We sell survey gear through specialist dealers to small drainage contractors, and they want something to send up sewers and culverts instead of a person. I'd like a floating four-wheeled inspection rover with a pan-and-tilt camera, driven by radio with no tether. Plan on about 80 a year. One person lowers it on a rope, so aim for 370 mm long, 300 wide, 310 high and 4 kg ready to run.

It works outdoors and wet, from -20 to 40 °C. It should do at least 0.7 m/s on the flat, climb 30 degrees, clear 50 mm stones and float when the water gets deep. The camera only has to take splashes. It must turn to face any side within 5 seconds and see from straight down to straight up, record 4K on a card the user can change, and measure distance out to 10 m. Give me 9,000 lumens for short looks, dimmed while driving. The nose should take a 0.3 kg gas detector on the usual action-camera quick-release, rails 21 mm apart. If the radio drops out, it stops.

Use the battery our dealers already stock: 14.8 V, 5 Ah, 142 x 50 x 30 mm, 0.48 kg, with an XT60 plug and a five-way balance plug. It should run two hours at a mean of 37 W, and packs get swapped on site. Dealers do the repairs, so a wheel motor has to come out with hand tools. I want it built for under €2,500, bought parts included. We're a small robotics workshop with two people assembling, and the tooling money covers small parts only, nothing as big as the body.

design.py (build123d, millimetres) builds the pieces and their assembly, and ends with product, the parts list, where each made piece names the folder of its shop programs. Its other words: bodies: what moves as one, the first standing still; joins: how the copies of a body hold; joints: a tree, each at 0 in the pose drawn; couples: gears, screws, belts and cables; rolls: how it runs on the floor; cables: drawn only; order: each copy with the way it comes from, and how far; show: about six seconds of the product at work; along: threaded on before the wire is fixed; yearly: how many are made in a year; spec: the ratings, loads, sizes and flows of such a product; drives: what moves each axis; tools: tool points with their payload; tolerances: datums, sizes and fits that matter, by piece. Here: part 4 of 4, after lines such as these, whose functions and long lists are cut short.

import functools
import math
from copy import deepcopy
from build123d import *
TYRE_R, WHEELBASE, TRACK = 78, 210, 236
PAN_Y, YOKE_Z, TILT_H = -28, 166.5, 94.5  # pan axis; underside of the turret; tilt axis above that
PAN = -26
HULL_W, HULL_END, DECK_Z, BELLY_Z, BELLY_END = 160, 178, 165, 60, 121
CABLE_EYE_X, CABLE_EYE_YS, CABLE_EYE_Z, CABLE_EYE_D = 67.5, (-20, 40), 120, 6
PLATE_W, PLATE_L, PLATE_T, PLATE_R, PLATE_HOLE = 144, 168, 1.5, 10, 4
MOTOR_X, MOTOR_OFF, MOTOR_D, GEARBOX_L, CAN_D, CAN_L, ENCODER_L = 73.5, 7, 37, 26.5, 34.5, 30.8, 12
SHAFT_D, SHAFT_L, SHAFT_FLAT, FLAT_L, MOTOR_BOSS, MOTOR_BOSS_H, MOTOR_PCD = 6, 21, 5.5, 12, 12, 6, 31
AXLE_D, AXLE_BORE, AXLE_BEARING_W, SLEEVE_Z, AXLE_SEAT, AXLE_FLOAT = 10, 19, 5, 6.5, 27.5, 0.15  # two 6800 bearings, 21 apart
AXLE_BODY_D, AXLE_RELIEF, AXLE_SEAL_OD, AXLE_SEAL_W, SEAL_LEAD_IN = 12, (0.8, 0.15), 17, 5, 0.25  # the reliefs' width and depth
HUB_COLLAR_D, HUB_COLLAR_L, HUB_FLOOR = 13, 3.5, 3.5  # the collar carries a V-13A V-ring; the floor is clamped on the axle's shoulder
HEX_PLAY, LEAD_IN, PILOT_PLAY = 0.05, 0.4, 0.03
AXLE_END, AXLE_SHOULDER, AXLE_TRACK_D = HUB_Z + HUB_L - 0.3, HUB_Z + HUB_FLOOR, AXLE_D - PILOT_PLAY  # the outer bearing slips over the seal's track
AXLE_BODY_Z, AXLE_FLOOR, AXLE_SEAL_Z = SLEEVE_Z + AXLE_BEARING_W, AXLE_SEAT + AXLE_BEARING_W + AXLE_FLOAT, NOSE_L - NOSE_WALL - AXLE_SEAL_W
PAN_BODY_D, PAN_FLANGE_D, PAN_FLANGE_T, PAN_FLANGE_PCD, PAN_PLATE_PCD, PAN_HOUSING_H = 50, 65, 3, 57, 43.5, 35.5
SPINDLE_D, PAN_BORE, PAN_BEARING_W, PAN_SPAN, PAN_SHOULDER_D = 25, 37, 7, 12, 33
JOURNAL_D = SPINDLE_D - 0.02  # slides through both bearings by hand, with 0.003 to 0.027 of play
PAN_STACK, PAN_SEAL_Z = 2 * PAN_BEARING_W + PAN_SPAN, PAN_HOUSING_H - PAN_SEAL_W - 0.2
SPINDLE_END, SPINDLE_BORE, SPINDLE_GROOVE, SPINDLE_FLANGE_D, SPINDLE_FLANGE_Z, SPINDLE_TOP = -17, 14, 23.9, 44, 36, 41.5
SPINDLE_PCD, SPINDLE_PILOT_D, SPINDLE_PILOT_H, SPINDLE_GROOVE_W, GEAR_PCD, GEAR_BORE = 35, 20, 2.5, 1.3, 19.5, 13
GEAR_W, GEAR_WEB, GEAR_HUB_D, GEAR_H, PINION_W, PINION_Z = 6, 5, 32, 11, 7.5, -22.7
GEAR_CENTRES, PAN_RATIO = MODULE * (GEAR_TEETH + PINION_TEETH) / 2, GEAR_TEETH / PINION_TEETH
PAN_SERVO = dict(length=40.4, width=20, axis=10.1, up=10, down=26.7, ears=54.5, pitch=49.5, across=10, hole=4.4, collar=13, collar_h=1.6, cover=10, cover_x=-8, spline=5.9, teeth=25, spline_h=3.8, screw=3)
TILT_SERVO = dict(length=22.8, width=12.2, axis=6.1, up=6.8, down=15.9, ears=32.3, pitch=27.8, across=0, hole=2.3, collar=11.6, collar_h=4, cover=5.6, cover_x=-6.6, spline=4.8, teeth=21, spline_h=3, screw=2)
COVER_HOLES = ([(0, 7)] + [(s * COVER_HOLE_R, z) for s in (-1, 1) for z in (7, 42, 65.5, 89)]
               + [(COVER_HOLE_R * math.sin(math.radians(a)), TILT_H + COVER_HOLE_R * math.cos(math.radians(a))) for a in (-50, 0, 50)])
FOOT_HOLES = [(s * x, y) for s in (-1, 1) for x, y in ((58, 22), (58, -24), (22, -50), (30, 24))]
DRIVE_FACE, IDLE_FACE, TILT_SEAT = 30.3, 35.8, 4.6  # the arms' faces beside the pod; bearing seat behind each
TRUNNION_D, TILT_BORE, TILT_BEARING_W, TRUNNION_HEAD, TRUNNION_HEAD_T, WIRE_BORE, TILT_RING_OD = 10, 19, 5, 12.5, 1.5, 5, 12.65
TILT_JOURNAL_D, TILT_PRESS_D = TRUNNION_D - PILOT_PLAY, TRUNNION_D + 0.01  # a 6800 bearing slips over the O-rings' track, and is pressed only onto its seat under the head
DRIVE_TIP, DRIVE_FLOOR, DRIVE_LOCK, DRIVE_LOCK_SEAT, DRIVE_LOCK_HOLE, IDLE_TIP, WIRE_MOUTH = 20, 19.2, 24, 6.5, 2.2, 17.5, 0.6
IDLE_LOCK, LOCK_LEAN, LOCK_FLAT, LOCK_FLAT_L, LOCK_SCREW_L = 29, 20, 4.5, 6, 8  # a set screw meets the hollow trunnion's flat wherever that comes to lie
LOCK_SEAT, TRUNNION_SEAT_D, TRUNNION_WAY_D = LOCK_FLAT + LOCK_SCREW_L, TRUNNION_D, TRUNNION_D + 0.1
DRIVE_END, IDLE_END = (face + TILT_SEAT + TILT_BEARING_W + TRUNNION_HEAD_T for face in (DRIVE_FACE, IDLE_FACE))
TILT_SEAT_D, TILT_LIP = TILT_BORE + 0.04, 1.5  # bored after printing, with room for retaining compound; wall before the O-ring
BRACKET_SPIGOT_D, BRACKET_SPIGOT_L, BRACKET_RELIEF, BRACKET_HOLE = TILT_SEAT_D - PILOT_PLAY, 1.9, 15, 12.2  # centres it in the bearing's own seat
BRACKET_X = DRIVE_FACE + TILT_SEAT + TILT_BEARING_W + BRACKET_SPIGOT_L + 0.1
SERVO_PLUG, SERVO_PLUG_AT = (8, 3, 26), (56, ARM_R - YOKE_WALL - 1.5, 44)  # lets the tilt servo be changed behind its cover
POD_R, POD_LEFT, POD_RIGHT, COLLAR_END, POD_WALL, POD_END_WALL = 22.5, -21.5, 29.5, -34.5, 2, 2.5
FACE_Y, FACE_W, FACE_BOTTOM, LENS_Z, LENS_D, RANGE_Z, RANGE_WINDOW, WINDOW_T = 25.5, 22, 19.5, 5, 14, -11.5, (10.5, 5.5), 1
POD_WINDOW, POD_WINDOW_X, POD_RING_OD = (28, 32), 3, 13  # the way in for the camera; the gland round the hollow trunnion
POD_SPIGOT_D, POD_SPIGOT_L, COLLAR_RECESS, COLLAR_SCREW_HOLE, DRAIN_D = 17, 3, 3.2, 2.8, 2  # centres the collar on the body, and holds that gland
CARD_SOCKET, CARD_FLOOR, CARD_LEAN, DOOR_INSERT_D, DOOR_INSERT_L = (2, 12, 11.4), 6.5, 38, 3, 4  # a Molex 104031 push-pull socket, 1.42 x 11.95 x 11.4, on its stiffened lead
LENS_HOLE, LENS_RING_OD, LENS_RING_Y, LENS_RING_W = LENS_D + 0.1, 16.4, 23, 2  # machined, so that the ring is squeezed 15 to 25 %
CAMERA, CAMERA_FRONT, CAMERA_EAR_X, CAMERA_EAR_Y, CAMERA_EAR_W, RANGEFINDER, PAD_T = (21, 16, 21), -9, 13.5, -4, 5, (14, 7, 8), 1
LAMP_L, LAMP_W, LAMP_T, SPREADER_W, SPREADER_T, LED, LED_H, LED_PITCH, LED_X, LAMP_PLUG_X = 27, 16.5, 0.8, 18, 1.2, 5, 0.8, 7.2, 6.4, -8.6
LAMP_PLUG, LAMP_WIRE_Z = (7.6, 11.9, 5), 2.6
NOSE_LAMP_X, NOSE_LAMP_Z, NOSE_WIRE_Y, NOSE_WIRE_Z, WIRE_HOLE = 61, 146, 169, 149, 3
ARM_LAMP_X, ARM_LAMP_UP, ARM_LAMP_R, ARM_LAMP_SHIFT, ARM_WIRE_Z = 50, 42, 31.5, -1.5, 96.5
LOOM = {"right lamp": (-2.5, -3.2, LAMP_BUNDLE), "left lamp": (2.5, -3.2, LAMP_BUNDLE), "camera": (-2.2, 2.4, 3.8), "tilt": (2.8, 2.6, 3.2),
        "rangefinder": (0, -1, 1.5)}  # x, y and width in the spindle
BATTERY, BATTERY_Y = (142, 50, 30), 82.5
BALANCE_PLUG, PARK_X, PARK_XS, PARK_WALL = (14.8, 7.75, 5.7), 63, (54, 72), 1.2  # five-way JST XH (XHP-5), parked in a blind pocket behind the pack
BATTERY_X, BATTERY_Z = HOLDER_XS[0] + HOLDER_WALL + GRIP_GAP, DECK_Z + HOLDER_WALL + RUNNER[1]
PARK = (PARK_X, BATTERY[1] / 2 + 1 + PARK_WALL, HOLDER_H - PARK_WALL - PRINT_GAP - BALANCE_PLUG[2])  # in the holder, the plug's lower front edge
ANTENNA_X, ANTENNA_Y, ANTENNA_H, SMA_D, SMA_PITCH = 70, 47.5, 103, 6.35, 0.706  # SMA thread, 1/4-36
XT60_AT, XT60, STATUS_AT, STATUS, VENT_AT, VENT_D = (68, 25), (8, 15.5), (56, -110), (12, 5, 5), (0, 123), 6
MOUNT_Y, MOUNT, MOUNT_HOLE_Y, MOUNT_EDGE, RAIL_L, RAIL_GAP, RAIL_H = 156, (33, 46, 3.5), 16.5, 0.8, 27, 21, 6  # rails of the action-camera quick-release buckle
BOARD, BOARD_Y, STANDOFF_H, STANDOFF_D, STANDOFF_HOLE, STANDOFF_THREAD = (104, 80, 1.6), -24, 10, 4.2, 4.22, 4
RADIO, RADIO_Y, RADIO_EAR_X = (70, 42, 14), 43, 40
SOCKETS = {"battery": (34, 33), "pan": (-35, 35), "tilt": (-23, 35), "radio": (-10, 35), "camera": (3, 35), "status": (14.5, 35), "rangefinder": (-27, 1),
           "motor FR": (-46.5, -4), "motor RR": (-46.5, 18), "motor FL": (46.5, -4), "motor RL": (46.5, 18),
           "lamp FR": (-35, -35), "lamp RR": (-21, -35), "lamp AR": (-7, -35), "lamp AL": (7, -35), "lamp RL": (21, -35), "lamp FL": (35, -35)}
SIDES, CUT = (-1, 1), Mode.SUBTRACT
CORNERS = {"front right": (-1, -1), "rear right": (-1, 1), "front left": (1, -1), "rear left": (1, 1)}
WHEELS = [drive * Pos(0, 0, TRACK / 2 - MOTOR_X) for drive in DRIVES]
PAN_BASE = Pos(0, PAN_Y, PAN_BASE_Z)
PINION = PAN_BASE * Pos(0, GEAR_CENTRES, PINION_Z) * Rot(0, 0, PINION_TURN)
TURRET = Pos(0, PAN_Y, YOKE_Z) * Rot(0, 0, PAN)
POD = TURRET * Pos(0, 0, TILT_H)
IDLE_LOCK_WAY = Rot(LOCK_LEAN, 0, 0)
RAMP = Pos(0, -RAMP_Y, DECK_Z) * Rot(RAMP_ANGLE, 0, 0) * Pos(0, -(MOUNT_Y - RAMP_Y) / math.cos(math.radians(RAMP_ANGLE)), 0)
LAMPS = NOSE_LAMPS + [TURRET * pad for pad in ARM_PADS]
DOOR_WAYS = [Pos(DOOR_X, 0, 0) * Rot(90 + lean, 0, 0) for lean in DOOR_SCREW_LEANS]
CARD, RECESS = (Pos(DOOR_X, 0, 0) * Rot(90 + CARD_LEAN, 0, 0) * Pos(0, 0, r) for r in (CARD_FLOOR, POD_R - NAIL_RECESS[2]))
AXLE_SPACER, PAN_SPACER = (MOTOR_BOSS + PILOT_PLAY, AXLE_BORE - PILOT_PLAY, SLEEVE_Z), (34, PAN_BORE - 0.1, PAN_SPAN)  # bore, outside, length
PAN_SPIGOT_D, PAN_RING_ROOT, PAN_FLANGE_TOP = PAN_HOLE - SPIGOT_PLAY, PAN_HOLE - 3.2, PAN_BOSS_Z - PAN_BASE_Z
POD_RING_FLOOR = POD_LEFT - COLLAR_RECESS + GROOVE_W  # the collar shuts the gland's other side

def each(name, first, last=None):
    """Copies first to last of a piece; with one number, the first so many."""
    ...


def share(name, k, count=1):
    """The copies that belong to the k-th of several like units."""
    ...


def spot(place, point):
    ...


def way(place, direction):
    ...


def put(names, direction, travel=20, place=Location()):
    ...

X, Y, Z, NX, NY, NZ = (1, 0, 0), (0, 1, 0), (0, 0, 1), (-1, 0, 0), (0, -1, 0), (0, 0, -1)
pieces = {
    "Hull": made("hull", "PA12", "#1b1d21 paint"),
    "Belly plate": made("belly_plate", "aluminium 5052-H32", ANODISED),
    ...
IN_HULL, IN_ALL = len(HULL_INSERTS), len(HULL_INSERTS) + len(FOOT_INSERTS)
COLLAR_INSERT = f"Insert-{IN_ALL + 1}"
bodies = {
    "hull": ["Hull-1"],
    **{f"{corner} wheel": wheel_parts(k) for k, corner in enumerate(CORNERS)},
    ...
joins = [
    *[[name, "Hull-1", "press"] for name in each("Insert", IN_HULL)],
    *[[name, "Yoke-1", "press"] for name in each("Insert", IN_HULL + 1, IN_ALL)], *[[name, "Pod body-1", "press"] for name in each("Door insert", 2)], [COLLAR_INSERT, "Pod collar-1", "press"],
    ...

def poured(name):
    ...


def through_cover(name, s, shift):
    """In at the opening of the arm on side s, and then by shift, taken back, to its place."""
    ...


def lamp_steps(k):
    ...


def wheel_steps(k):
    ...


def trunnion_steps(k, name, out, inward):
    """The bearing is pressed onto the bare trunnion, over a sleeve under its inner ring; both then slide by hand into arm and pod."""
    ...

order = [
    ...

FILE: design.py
    {"group": "turret", "steps": [
        {"put": ["Yoke-1"]}, put(each("Insert", IN_HULL + 1, IN_ALL), NZ), put("Vent-2", Y, 10, TURRET),
        put("Trunnion O-ring-1", X, 50, POD), put("Trunnion O-ring-2", NX, 50, POD),
        {"group": "pod", "steps": [
            {"put": ["Pod body-1"]}, *[put(f"Door insert-{k}", Z, 10, POD * at) for k, at in enumerate(DOOR_WAYS, 1)], put("Lens O-ring-1", NY, 10, POD), put("Card socket-1", Z, 25, POD * CARD),
            put("Rangefinder window-1", NY, 10, POD), put("Rangefinder-1", Y, 50, POD), put(["Camera-1", "Camera lens-1"], Y, 55, POD), put(each("Pod screw", 7, 8), Y, 35, POD),
            put("Camera thermal pad-1", Z), put("Camera heat sink-1", Z), put("Pod O-ring-1", NX, 10, POD),
            {"group": "collar", "steps": [{"put": ["Pod collar-1"]}, put(COLLAR_INSERT, Z, 20, POD * IDLE_LOCK_WAY)]}, put("@collar", NX, 15, POD), put(each("Pod screw", 5, 6), NX, 25, POD),
            put("Memory card-1", Z, 20, POD * CARD),
            {"group": "door", "steps": [{"put": ["Card door-1"]}, put("Door gasket-1", NZ, 10, POD * CARD)]},
            put("@door", Z, 15, POD * CARD), *[put(f"Door screw-{k}", Z, 15, POD * at) for k, at in enumerate(DOOR_WAYS, 1)]]},
        put("@pod", Z, 70), *trunnion_steps(1, "Drive", X, NX), *trunnion_steps(2, "Hollow", NX, X),
        put("Drive lock screw, thread lock-1", Y, 40, POD), put("Collar lock screw, thread lock-1", Z, 35, POD * IDLE_LOCK_WAY),
        put(["Back thermal pad-1", "Pod gasket-1"], Y, 30, POD), put("Pod back-1", Y, 30, POD), put(each("Pod screw", 4), Y, 30, POD), put("Tilt servo bracket-1", X, 45, POD), put(each("Bracket screw", 2), X, 45, POD),
        *[step for k, s in enumerate(SIDES) for step in (put(share("Arm lamp heat sink", k), Z, 25, LAMPS[4 + k]), *lamp_steps(4 + k), through_cover(f"Lamp thermal pad-{k + 1}", s, (0, 0, -3)))],
        put(["Tilt servo-1", "Tilt servo output-1"], X, 45, POD), put(each("Tilt servo screw, thread lock", 2), X, 35, POD), through_cover("Tilt servo plug-1", 1, (0, -20, 0)),
        *[step for k, out in ((1, NX), (2, X)) for step in (
            put(f"Cover gasket-{k}", out, 10, POD), put(f"Arm cover-{k}", out, 25, POD), put(share("Cover screw", k - 1, len(COVER_HOLES)), out, 20, POD))],
        {"group": "foot", "steps": [{"put": ["Pan spindle-1"]}, put("Turret foot-1", Z), put(each("Spindle screw, thread lock", 4), Z), put("Foot gasket-1", Z), poured("Loom potting-1")]},
        put("@foot", NZ, 25), put(each("Foot screw, thread lock", len(FOOT_HOLES)), NZ)]},
    put("@turret", Z, 65), put("Spindle circlip-1", NZ, 90), put("Pan gear-1", NZ, 80), put(each("Gear screw, thread lock", 3), NZ, 80), put("Pan pinion-1", NZ, 80), put("Pinion screw, thread lock-1", NZ, 80),
    put("Gear guard-1", NZ, 80), put(each("Guard screw, thread lock", 2), NZ, 80),
    {"group": "electronics", "steps": [
        {"put": ["Belly plate-1"]}, put(each("Standoff", 6), NZ), put(["Radio thermal pad-1", "Control board-1"], Z), put("Radio unit-1", Z), put(each("Board screw, thread lock", 6), Z)]},
    put("Belly seal-1", NZ), put("@electronics", NZ, 35), put(each("Belly screw, thread lock", 14), NZ),
    put("Accessory mount-1", Z, 20, RAMP), put(each("Mount screw, thread lock", 2), Z, 20, RAMP),
    put("Battery holder-1", Z, 45), put(each("Holder screw, thread lock", 4), Z, 45), put("Battery grip pad-1", Z, 45),
    put("Carry strap-1", Y, 20), put(each("Strap washer", 2), Z), put(each("Strap screw, thread lock", 2) + each("Antenna", 2), Z),
    *[step for k in range(4) for step in wheel_steps(k)],
    put("Battery-1", X, 150), {"put": ["Battery strap-1"], "in_place": "tied"}, put("Battery balance plug-1", Y, 10), put("Power plug-1", Z),
]


def on_hull(*points):
    return [["hull", list(point), list(direction)] for point, direction in points]


def on_turret(*points):
    return [["turret", spot(TURRET, point), way(TURRET, direction)] for point, direction in points]


def from_socket(name, shift=0):
    x, y = SOCKETS[name]
    return on_hull(((x + shift, y + BOARD_Y, BELLY_Z + STANDOFF_H + BOARD[2]), Z))


def up_the_spindle(name):
    """From the slack loop under the gear guard, through the potting, to just above the turret's foot."""
    x, y, _ = LOOM[name]
    x1, y1, _ = spot(TURRET, (x, y, 0))
    return on_hull(((x1, y1, 102), Z)) + on_turret(((x, y, 1), Z), ((x, y, 14), Z))


def into_lamp(body, k):
    return [[body, spot(LAMPS[k], (LAMP_PLUG_X - 6, 0, SPREADER_T + LAMP_T + LAMP_WIRE_Z)), way(LAMPS[k], X)]]


def cable(d, finish, *runs):
    return {"d": d, "finish": finish, "through": [point for run in runs for point in run]}


def wires(d, finishes, across, *runs):
    """Single cores side by side, four of them two by two; across is the way in which they lie at the start, and is carried along the run."""
    points, side, cores = [point for run in runs for point in run], Vector(across), [[] for _ in finishes]
    rows, columns = (2, 2) if len(cores) == 4 else (1, len(cores))
    for body, at, heading in points:
        along = Vector(*heading).normalized()
        side = (side - along * side.dot(along)).normalized()
        for k, core in enumerate(cores):
            shift = side * (k % columns - (columns - 1) / 2) + along.cross(side) * (k // columns - (rows - 1) / 2)
            core.append([body, [round(v, 2) for v in Vector(*at) + shift * 1.05 * d], heading])
    return [cable(d, finish, core) for finish, core in zip(finishes, cores)]


LAMP_LEAD, SERVO_LEAD = ["black rubber"] * 4, ["brown rubber", "red rubber", "orange rubber"]


def motor_cable(s, e):
    socket = s * (MOTOR_X - GEARBOX_L - CAN_L - 6), e * WHEELBASE / 2, TYRE_R + MOTOR_OFF + 14.5
    middle = [((s * 44, -58, 104), (-s * 0.3, -1, 0.6))] if e < 0 else [((s * 47, 20, 99), (0, 1, 0.3))]
    return cable(4.5, "black rubber", from_socket(f"motor {'FR'[e > 0]}{'RL'[s > 0]}"), on_hull(*middle, ((s * 20, e * 91, 119), (-s * 0.6, e, 0)), (socket, NZ)))


def nose_lamp_cable(k, s, e):
    run = [((s * 50, -85, 116), (s * 0.3, -1, 0.6))] if e < 0 else [((s * 36, -52, 96), (s, 0.4, 0.5)), *[((s * CABLE_EYE_X, y, CABLE_EYE_Z - 1.3), Y) for y in CABLE_EYE_YS], ((s * 60, 100, 124), (-s * 0.2, 1, 0.2))]
    hole = [((s * 57, e * 138, 136), (0, e, 0.5)), ((s * 59, e * 164, 148.5), (0, e, 0.2)), ((s * 54.5, e * NOSE_WIRE_Y, NOSE_WIRE_Z), (-s, 0, 0)), ((s * 46.5, e * NOSE_WIRE_Y, NOSE_WIRE_Z), (-s, 0, 0)), ((s * 39.5, e * 176, 147.5), (0, e, -0.2))]
    return wires(0.8, LAMP_LEAD, X, from_socket(f"lamp {'FR'[e > 0]}{'RL'[s > 0]}"), on_hull(*run, *hole), into_lamp("hull", k))


def arm_lamp_cable(k, s):
    run = on_turret(((s * 28, -8, 34), (s, -0.2, 0.3)), ((s * ARM_LAMP_X, -20, 70), Z), ((s * ARM_LAMP_X, -20, 87), Z), ((s * ARM_LAMP_X, -28.5, ARM_WIRE_Z), NY), ((s * ARM_LAMP_X, -34.5, ARM_WIRE_Z), NY))
    return wires(0.8, LAMP_LEAD, X, from_socket(f"lamp A{'RL'[s > 0]}"), on_hull(((s * 7, -46, 89), (0, 1, 0.3))), up_the_spindle("left lamp" if s > 0 else "right lamp"), run, into_lamp("turret", k))


# Supply rails
#   14.8 V (12 to 16.8), from the pack through the XT60 plug, AWG 14 wires and a 20 A fuse; pulling the plug isolates everything.
#     It carries 2.5 A as a mean, and 19 A with wheels, lamps and servos all at their limits on a nearly empty pack.
#     A comparator and a transistor behind the fuse cut everything off below 12 V, until the pack is above 13.4 V; the controller warns before that.
#     The pack is charged and balanced off the rover; on it, the balance plug is parked in the holder's pocket, with its lead 30 above the tyre.
#     Wheels: four bridges, limited to 3 A each (1.7 N m) and by pulse width to 12 V, by motor cables with two AWG 22 cores, and four AWG 28 for the encoder.
#     Lamps: a 7 A fuse and a switch, so that their plugs are dead while they are off; then six constant-current drivers, 0.87 A each at full light
#       and 0.3 A as a mean, by the lamp wires. The thermistors of each pair report through 10 kohm and a clamp; a hot or unplugged pair is turned down.
#       The lamp boards are lacquered and their plugs potted, so that no water reaches a live contact.
#     Radio unit: 0.4 A behind a 0.75 A resetting fuse, by the radio cable. Camera: 0.25 A behind one of 0.5 A, by the camera cable.
#   6 V, 3 A, from the step-down converter: pan servo and tilt servo, by their three-core leads with the position pulse.
#   5 V, 0.15 A, from a current-limited regulator: rangefinder, by its three-core cable, which brings its serial line back to the controller.
#   3.3 V, 0.3 A, from the linear regulator: controller, inertial sensor, encoders and status lamp.
#   There are no brakes and no stop button on the rover: on loss of the radio link the controller holds the wheels by their encoders and stops the servos.
# Cables are cut 100 longer than drawn, so that the belly plate and a drive come out still plugged in; their plugs at the board aren't drawn
LEAD_X, RADIO_TOP = BATTERY_X + BATTERY[0], BELLY_Z + PLATE_T + 0.8 * PAD_T + RADIO[2]
cables = [
    cable(4, "red rubber", on_hull(((XT60_AT[0], XT60_AT[1] - 3.6, DECK_Z + 7.5), Z), ((61, 46, 211), (0, 1, 0.6)), ((69, 72, 216), (0.6, 1, -0.3)), ((83, 88, 195), NZ), ((LEAD_X, 84, 177), (-0.8, -0.3, -1)))),
    cable(4, "black rubber", on_hull(((XT60_AT[0], XT60_AT[1] + 3.6, DECK_Z + 7.5), Z), ((58, 48, 205), (-0.2, 1, 1)), ((65, 84, 217), (0.6, 1, -0.1)), ((82, 97, 200), (0.1, 0.2, -1)), ((LEAD_X, 92, 181), (-0.8, -0.5, -1)))),
    cable(1.6, "red rubber", on_hull(((LEAD_X, 101, 189), (1, 0.5, 0)), ((82, 122, 190), (-0.1, 1, 0)), ((71, 134, 194), (-1, 0, 0.3)),
                                     ((PARK_X, BATTERY_Y + PARK[1] + BALANCE_PLUG[1], DECK_Z + PARK[2] + BALANCE_PLUG[2] / 2), NY))),  # five cores
    *[cable(3.5, finish, from_socket("battery", s * 2.5), on_hull(((XT60_AT[0], XT60_AT[1] + s * 3.6, DECK_Z - 12), Z))) for s, finish in zip(SIDES, ("red rubber", "black rubber"))],
    *[motor_cable(s, e) for s, e in CORNERS.values()],
    *[core for k, (s, e) in enumerate(CORNERS.values()) for core in nose_lamp_cable(k, s, e)],
    *arm_lamp_cable(4, -1), *arm_lamp_cable(5, 1),
    *wires(1.8, ["black rubber", "grey rubber"], X, from_socket("camera"), on_hull(((-2, -7, 89), (0, -1, 0.1))), up_the_spindle("camera"),
          on_turret(((-28, 2, 34), (-1, 0, 0.3)), ((-61, 0, 78), Z), ((-48, 0, TILT_H), X)), [["camera pod", spot(POD, (-CAMERA[0] / 2, 0, 0)), way(POD, X)]]),
    *wires(1, SERVO_LEAD, X, from_socket("tilt"), on_hull(((-12, -7, 95), (0.6, -1, 0.1))), up_the_spindle("tilt"),
          on_turret(((28, 12, 26), (1, 0.6, 0.3)), (SERVO_PLUG_AT, Z))),
    *wires(1, SERVO_LEAD, way(TURRET, X), on_turret(((*SERVO_PLUG_AT[:2], SERVO_PLUG_AT[2] + SERVO_PLUG[2]), Z), ((63, 10, TILT_H - 3), (0, -0.2, 1)), ((63, 5, TILT_H + 9), NY),
                                                    ((63, 0, TILT_H + TILT_SERVO["axis"]), NZ))),
    *wires(1.2, SERVO_LEAD, Y, from_socket("pan"), on_hull(((-10, 24, 98), X), ((30, 20, 118), Z), ((28, 17, 142), Z), ((PAN_SERVO["axis"], PAN_Y + GEAR_CENTRES, 154), NX))),
    *wires(1.8, ["black rubber", "grey rubber"], X, from_socket("radio"), on_hull(((-18, 21, 89), (-0.6, 1, 0)), ((-28, 31, RADIO_TOP), NZ))),
    *[cable(1.8, "black rubber", on_hull(((s * 30, 56, RADIO_TOP), Z), ((s * 50, 52, 118), (s, -0.2, 0.9)), ((s * ANTENNA_X, ANTENNA_Y, DECK_Z - 11), Z))) for s in SIDES],
    *wires(1, ["red rubber", "black rubber"], X, from_socket("status"), on_hull(((44, 6, 106), (1, -0.2, 0.6)), ((CABLE_EYE_X, CABLE_EYE_YS[0], CABLE_EYE_Z + 1.5), NY), ((56, -92, 136), (-0.1, -1, 0.3)), ((*STATUS_AT, DECK_Z - 6), Z))),
    cable(LOOM["rangefinder"][2], "black rubber", from_socket("rangefinder"), on_hull(((-14, -24, 88), X)), up_the_spindle("rangefinder"),
          on_turret(((-28, -3, 32), (-1, 0, 0.3)), ((-57, -4, 76), Z), ((-48, 0, TILT_H - 1.6), X)),
          [["camera pod", spot(POD, point), way(POD, direction)] for point, direction in (((1 - IDLE_TIP, 0, -1.6), X), ((-10, -5, -9), (1, -0.7, -0.6)), ((0, 2.3 - FACE_Y + RANGEFINDER[1], RANGE_Z), NY))]),
    cable(0.3, "orange plastic", [["camera pod", spot(POD * CARD, (-CARD_SOCKET[0] / 2, 0, 8)), way(POD, NX)], ["camera pod", spot(POD, (CAMERA[0] / 2, -6.5, -3)), way(POD, NX)]]),  # a flat lead
]


def fit(seat, d, z, band, ra=0.8, others=(), faces=()):
    """A bearing seat of diameter d at height z on a piece's axis, and others like it, with a point on the face that the piece seats by.
    faces: the radius and height of a point on each face that sets an end float, and how closely it is held to that first face."""
    seats = [[d / 2, 0, z] for d, z in [(d, z), *others]]
    return {"general": "ISO 2768-mK", "datums": [list(seat), seats[0]],
            "features": [{"at": at, "size": band, "ra": ra} for at in seats] + [{"at": [r, 0, z], "place": within} for r, z, within in faces]}


def spaced(size):
    """A spacer's length, near its rim."""
    _, outside, length = size
    return {"general": "ISO 2768-mK", "datums": [[outside / 2 - 0.6, 0, 0]], "features": [{"at": [outside / 2 - 0.6, 0, length], "place": 0.03}]}


def in_line(seat, *rounds, others=()):
    """Round faces on the tilt axis, each as a point on it and its band; the first is the datum of the rest."""
    return {"general": "ISO 2768-mK", "datums": [list(seat), list(rounds[0][0])],
            "features": [{"at": list(at), "size": band, **({"position": 0.05} if k else {})} for k, (at, band) in enumerate(rounds)] + [{"at": list(at), "size": band} for at, band in others]}


def trunnion_fit(end, face):
    """The bearing's seat, which comes near 10 k6; and the journal, at the arm's face."""
    shoulder = end - TRUNNION_HEAD_T
    return fit((TRUNNION_D / 2 + 0.6, 0, shoulder), TILT_PRESS_D, shoulder - TILT_BEARING_W / 2, "h6", 0.4, [(TILT_JOURNAL_D, face)])


# With the bearings' widths (0 to 0.12 under), a wheel's axle floats 0.04 to 0.5 and the pan spindle 0.02 to 0.5
tolerances = {
    "Stub axle": fit((AXLE_BODY_D / 2 - 0.5, 0, AXLE_SEAT), AXLE_D, AXLE_SEAT + 2, [-0.005, 0.005], 0.4, [(AXLE_D, SLEEVE_Z + 2), (AXLE_TRACK_D, AXLE_SEAL_Z + 4)],
                     [(AXLE_BODY_D / 2 - 0.5, AXLE_BODY_Z, 0.03)]),  # near js6, which leaves the bearings their clearance
    "Axle housing": fit((0, MOTOR_OFF + MOTOR_PCD / 2, 0), AXLE_BORE, AXLE_SEAT + 2, "H7", faces=[(AXLE_BORE / 2 - 0.4, AXLE_FLOOR, 0.05)]),
    "Axle spacer": spaced(AXLE_SPACER),
    "Wheel hub": fit((AXLE_D / 2 - 0.6, 0, HUB_FLOOR), AXLE_D, 0, "H8", 1.6),
    "Pan housing": fit((PAN_FLANGE_D / 2 - 1, 0, PAN_FLANGE_TOP), PAN_BORE, PAN_STACK / 2, [-0.025, 0]),  # M7
    "Pan spacer": spaced(PAN_SPACER),
    "Pan spindle": fit((SPINDLE_D / 2 + 0.5, 0, PAN_STACK), JOURNAL_D, PAN_STACK / 2, [-0.007, 0.007], 0.4, faces=[(SPINDLE_GROOVE / 2 + 0.25, -SPINDLE_GROOVE_W, 0.05)]),
    "Drive trunnion": trunnion_fit(DRIVE_END, DRIVE_FACE),
    "Hollow trunnion": trunnion_fit(IDLE_END, IDLE_FACE),
    "Yoke": in_line((BRACKET_X, 0, TILT_H + TILT_SEAT_D / 2 + 1.5), *[((s * (face + TILT_SEAT + 2), 0, TILT_H + TILT_SEAT_D / 2), "H9") for s, face in ((1, DRIVE_FACE), (-1, IDLE_FACE))]),
    "Tilt servo bracket": fit((BRACKET_SPIGOT_D / 2 + 2, 0, 0), BRACKET_SPIGOT_D, -BRACKET_SPIGOT_L / 2, "h8", 1.6),
    "Pod body": in_line((POD_LEFT, 0, POD_R - 4), ((POD_LEFT - 1, 0, POD_SPIGOT_D / 2), "h9"), ((DRIVE_LOCK + 3, 0, TRUNNION_SEAT_D / 2), "H9"),
                        others=[((POD_RING_FLOOR - 1, 0, POD_RING_OD / 2), "H10"), ((LENS_RING_OD / 2, -LENS_RING_Y, LENS_Z), "H10")]),
    "Pod collar": in_line((POD_LEFT, 0, POD_R - 4), ((POD_LEFT - 2, 0, (POD_SPIGOT_D + PILOT_PLAY) / 2), "H9"), ((-IDLE_LOCK, 0, -TRUNNION_SEAT_D / 2), "H9")),
}

product = {
    "name": "Floating four-wheel inspection rover with pan-and-tilt camera",
    "yearly": 80,
    "pieces": pieces,
    "bodies": bodies,
    "joins": joins,
    "joints": [
        *[{"name": f"{corner} wheel", "type": "hinge", "on": "hull", "moves": f"{corner} wheel", "at": spot(wheel, (0, 0, 0)), "axis": list(X)} for corner, wheel in zip(CORNERS, WHEELS)],
        # Pan and tilt have no hard stops: their ranges are the servos' set travel, which the cables' slack allows
        {"name": "pan", "type": "hinge", "on": "hull", "moves": "turret", "at": spot(PAN_BASE, (0, 0, PAN_STACK / 2)), "axis": list(Z), "range": [-180 - PAN, 180 - PAN]},
        {"name": "pan pinion", "type": "hinge", "on": "hull", "moves": "pan pinion", "at": spot(PINION, (0, 0, PINION_W)), "axis": list(Z)},
        {"name": "tilt", "type": "hinge", "on": "turret", "moves": "camera pod", "at": spot(POD, (0, 0, 0)), "axis": way(POD, NX), "range": [-90, 90]},
    ],
    "couples": [{"follows": "pan pinion", "drive": "pan", "ratio": -PAN_RATIO, "between": ["Pan pinion-1", "Pan gear-1"]}],
    "drives": [
        *[{"joint": f"{corner} wheel", "by": [f"Wheel motor-{k}", f"Wheel motor shaft-{k}"], "rated": 0.6, "peak": 1.7, "speed": 600} for k, corner in enumerate(CORNERS, 1)],
        {"joint": "pan", "by": ["Pan servo-1", "Pan servo output-1"], "rated": 1.2, "peak": 3.6, "speed": 90},
        {"joint": "tilt", "by": ["Tilt servo-1", "Tilt servo output-1"], "rated": 0.12, "peak": 0.38, "speed": 90},
    ],
    "rolls": {"along": list(NY), "wheels": [[f"{corner} wheel", f"Tyre-{k}"] for k, corner in enumerate(CORNERS, 1)]},
    "tools": [{"on": "Camera-1", "at": spot(POD, (0, -FACE_Y, LENS_Z)), "payload_kg": 0},
              {"on": "Accessory mount-1", "at": spot(RAMP, (0, 0, MOUNT[2])), "payload_kg": 0.3}],
    "cables": cables,
    "tolerances": tolerances,
    "order": order,
    "show": [
        {"light": True, "move": {"pan": -PAN}, "seconds": 0.6},
        {"move": {"roll": 350}, "seconds": 1.4},
        {"move": {"pan": 125, "tilt": 25}, "seconds": 1.2},
        {"move": {"pan": -75, "tilt": 85}, "seconds": 2.2},
        {"move": {"pan": 0, "tilt": -20}, "seconds": 1.2},
        {"move": {"roll": 0, "tilt": 0}, "seconds": 1.4},
    ],
    "spec": {"size": [370, 300, 310], "grams": 4000, "volts": 14.8, "watts": 37, "run_hours": 2, "celsius": [-20, 40], "use": "vehicle, outdoor, wet"},
}
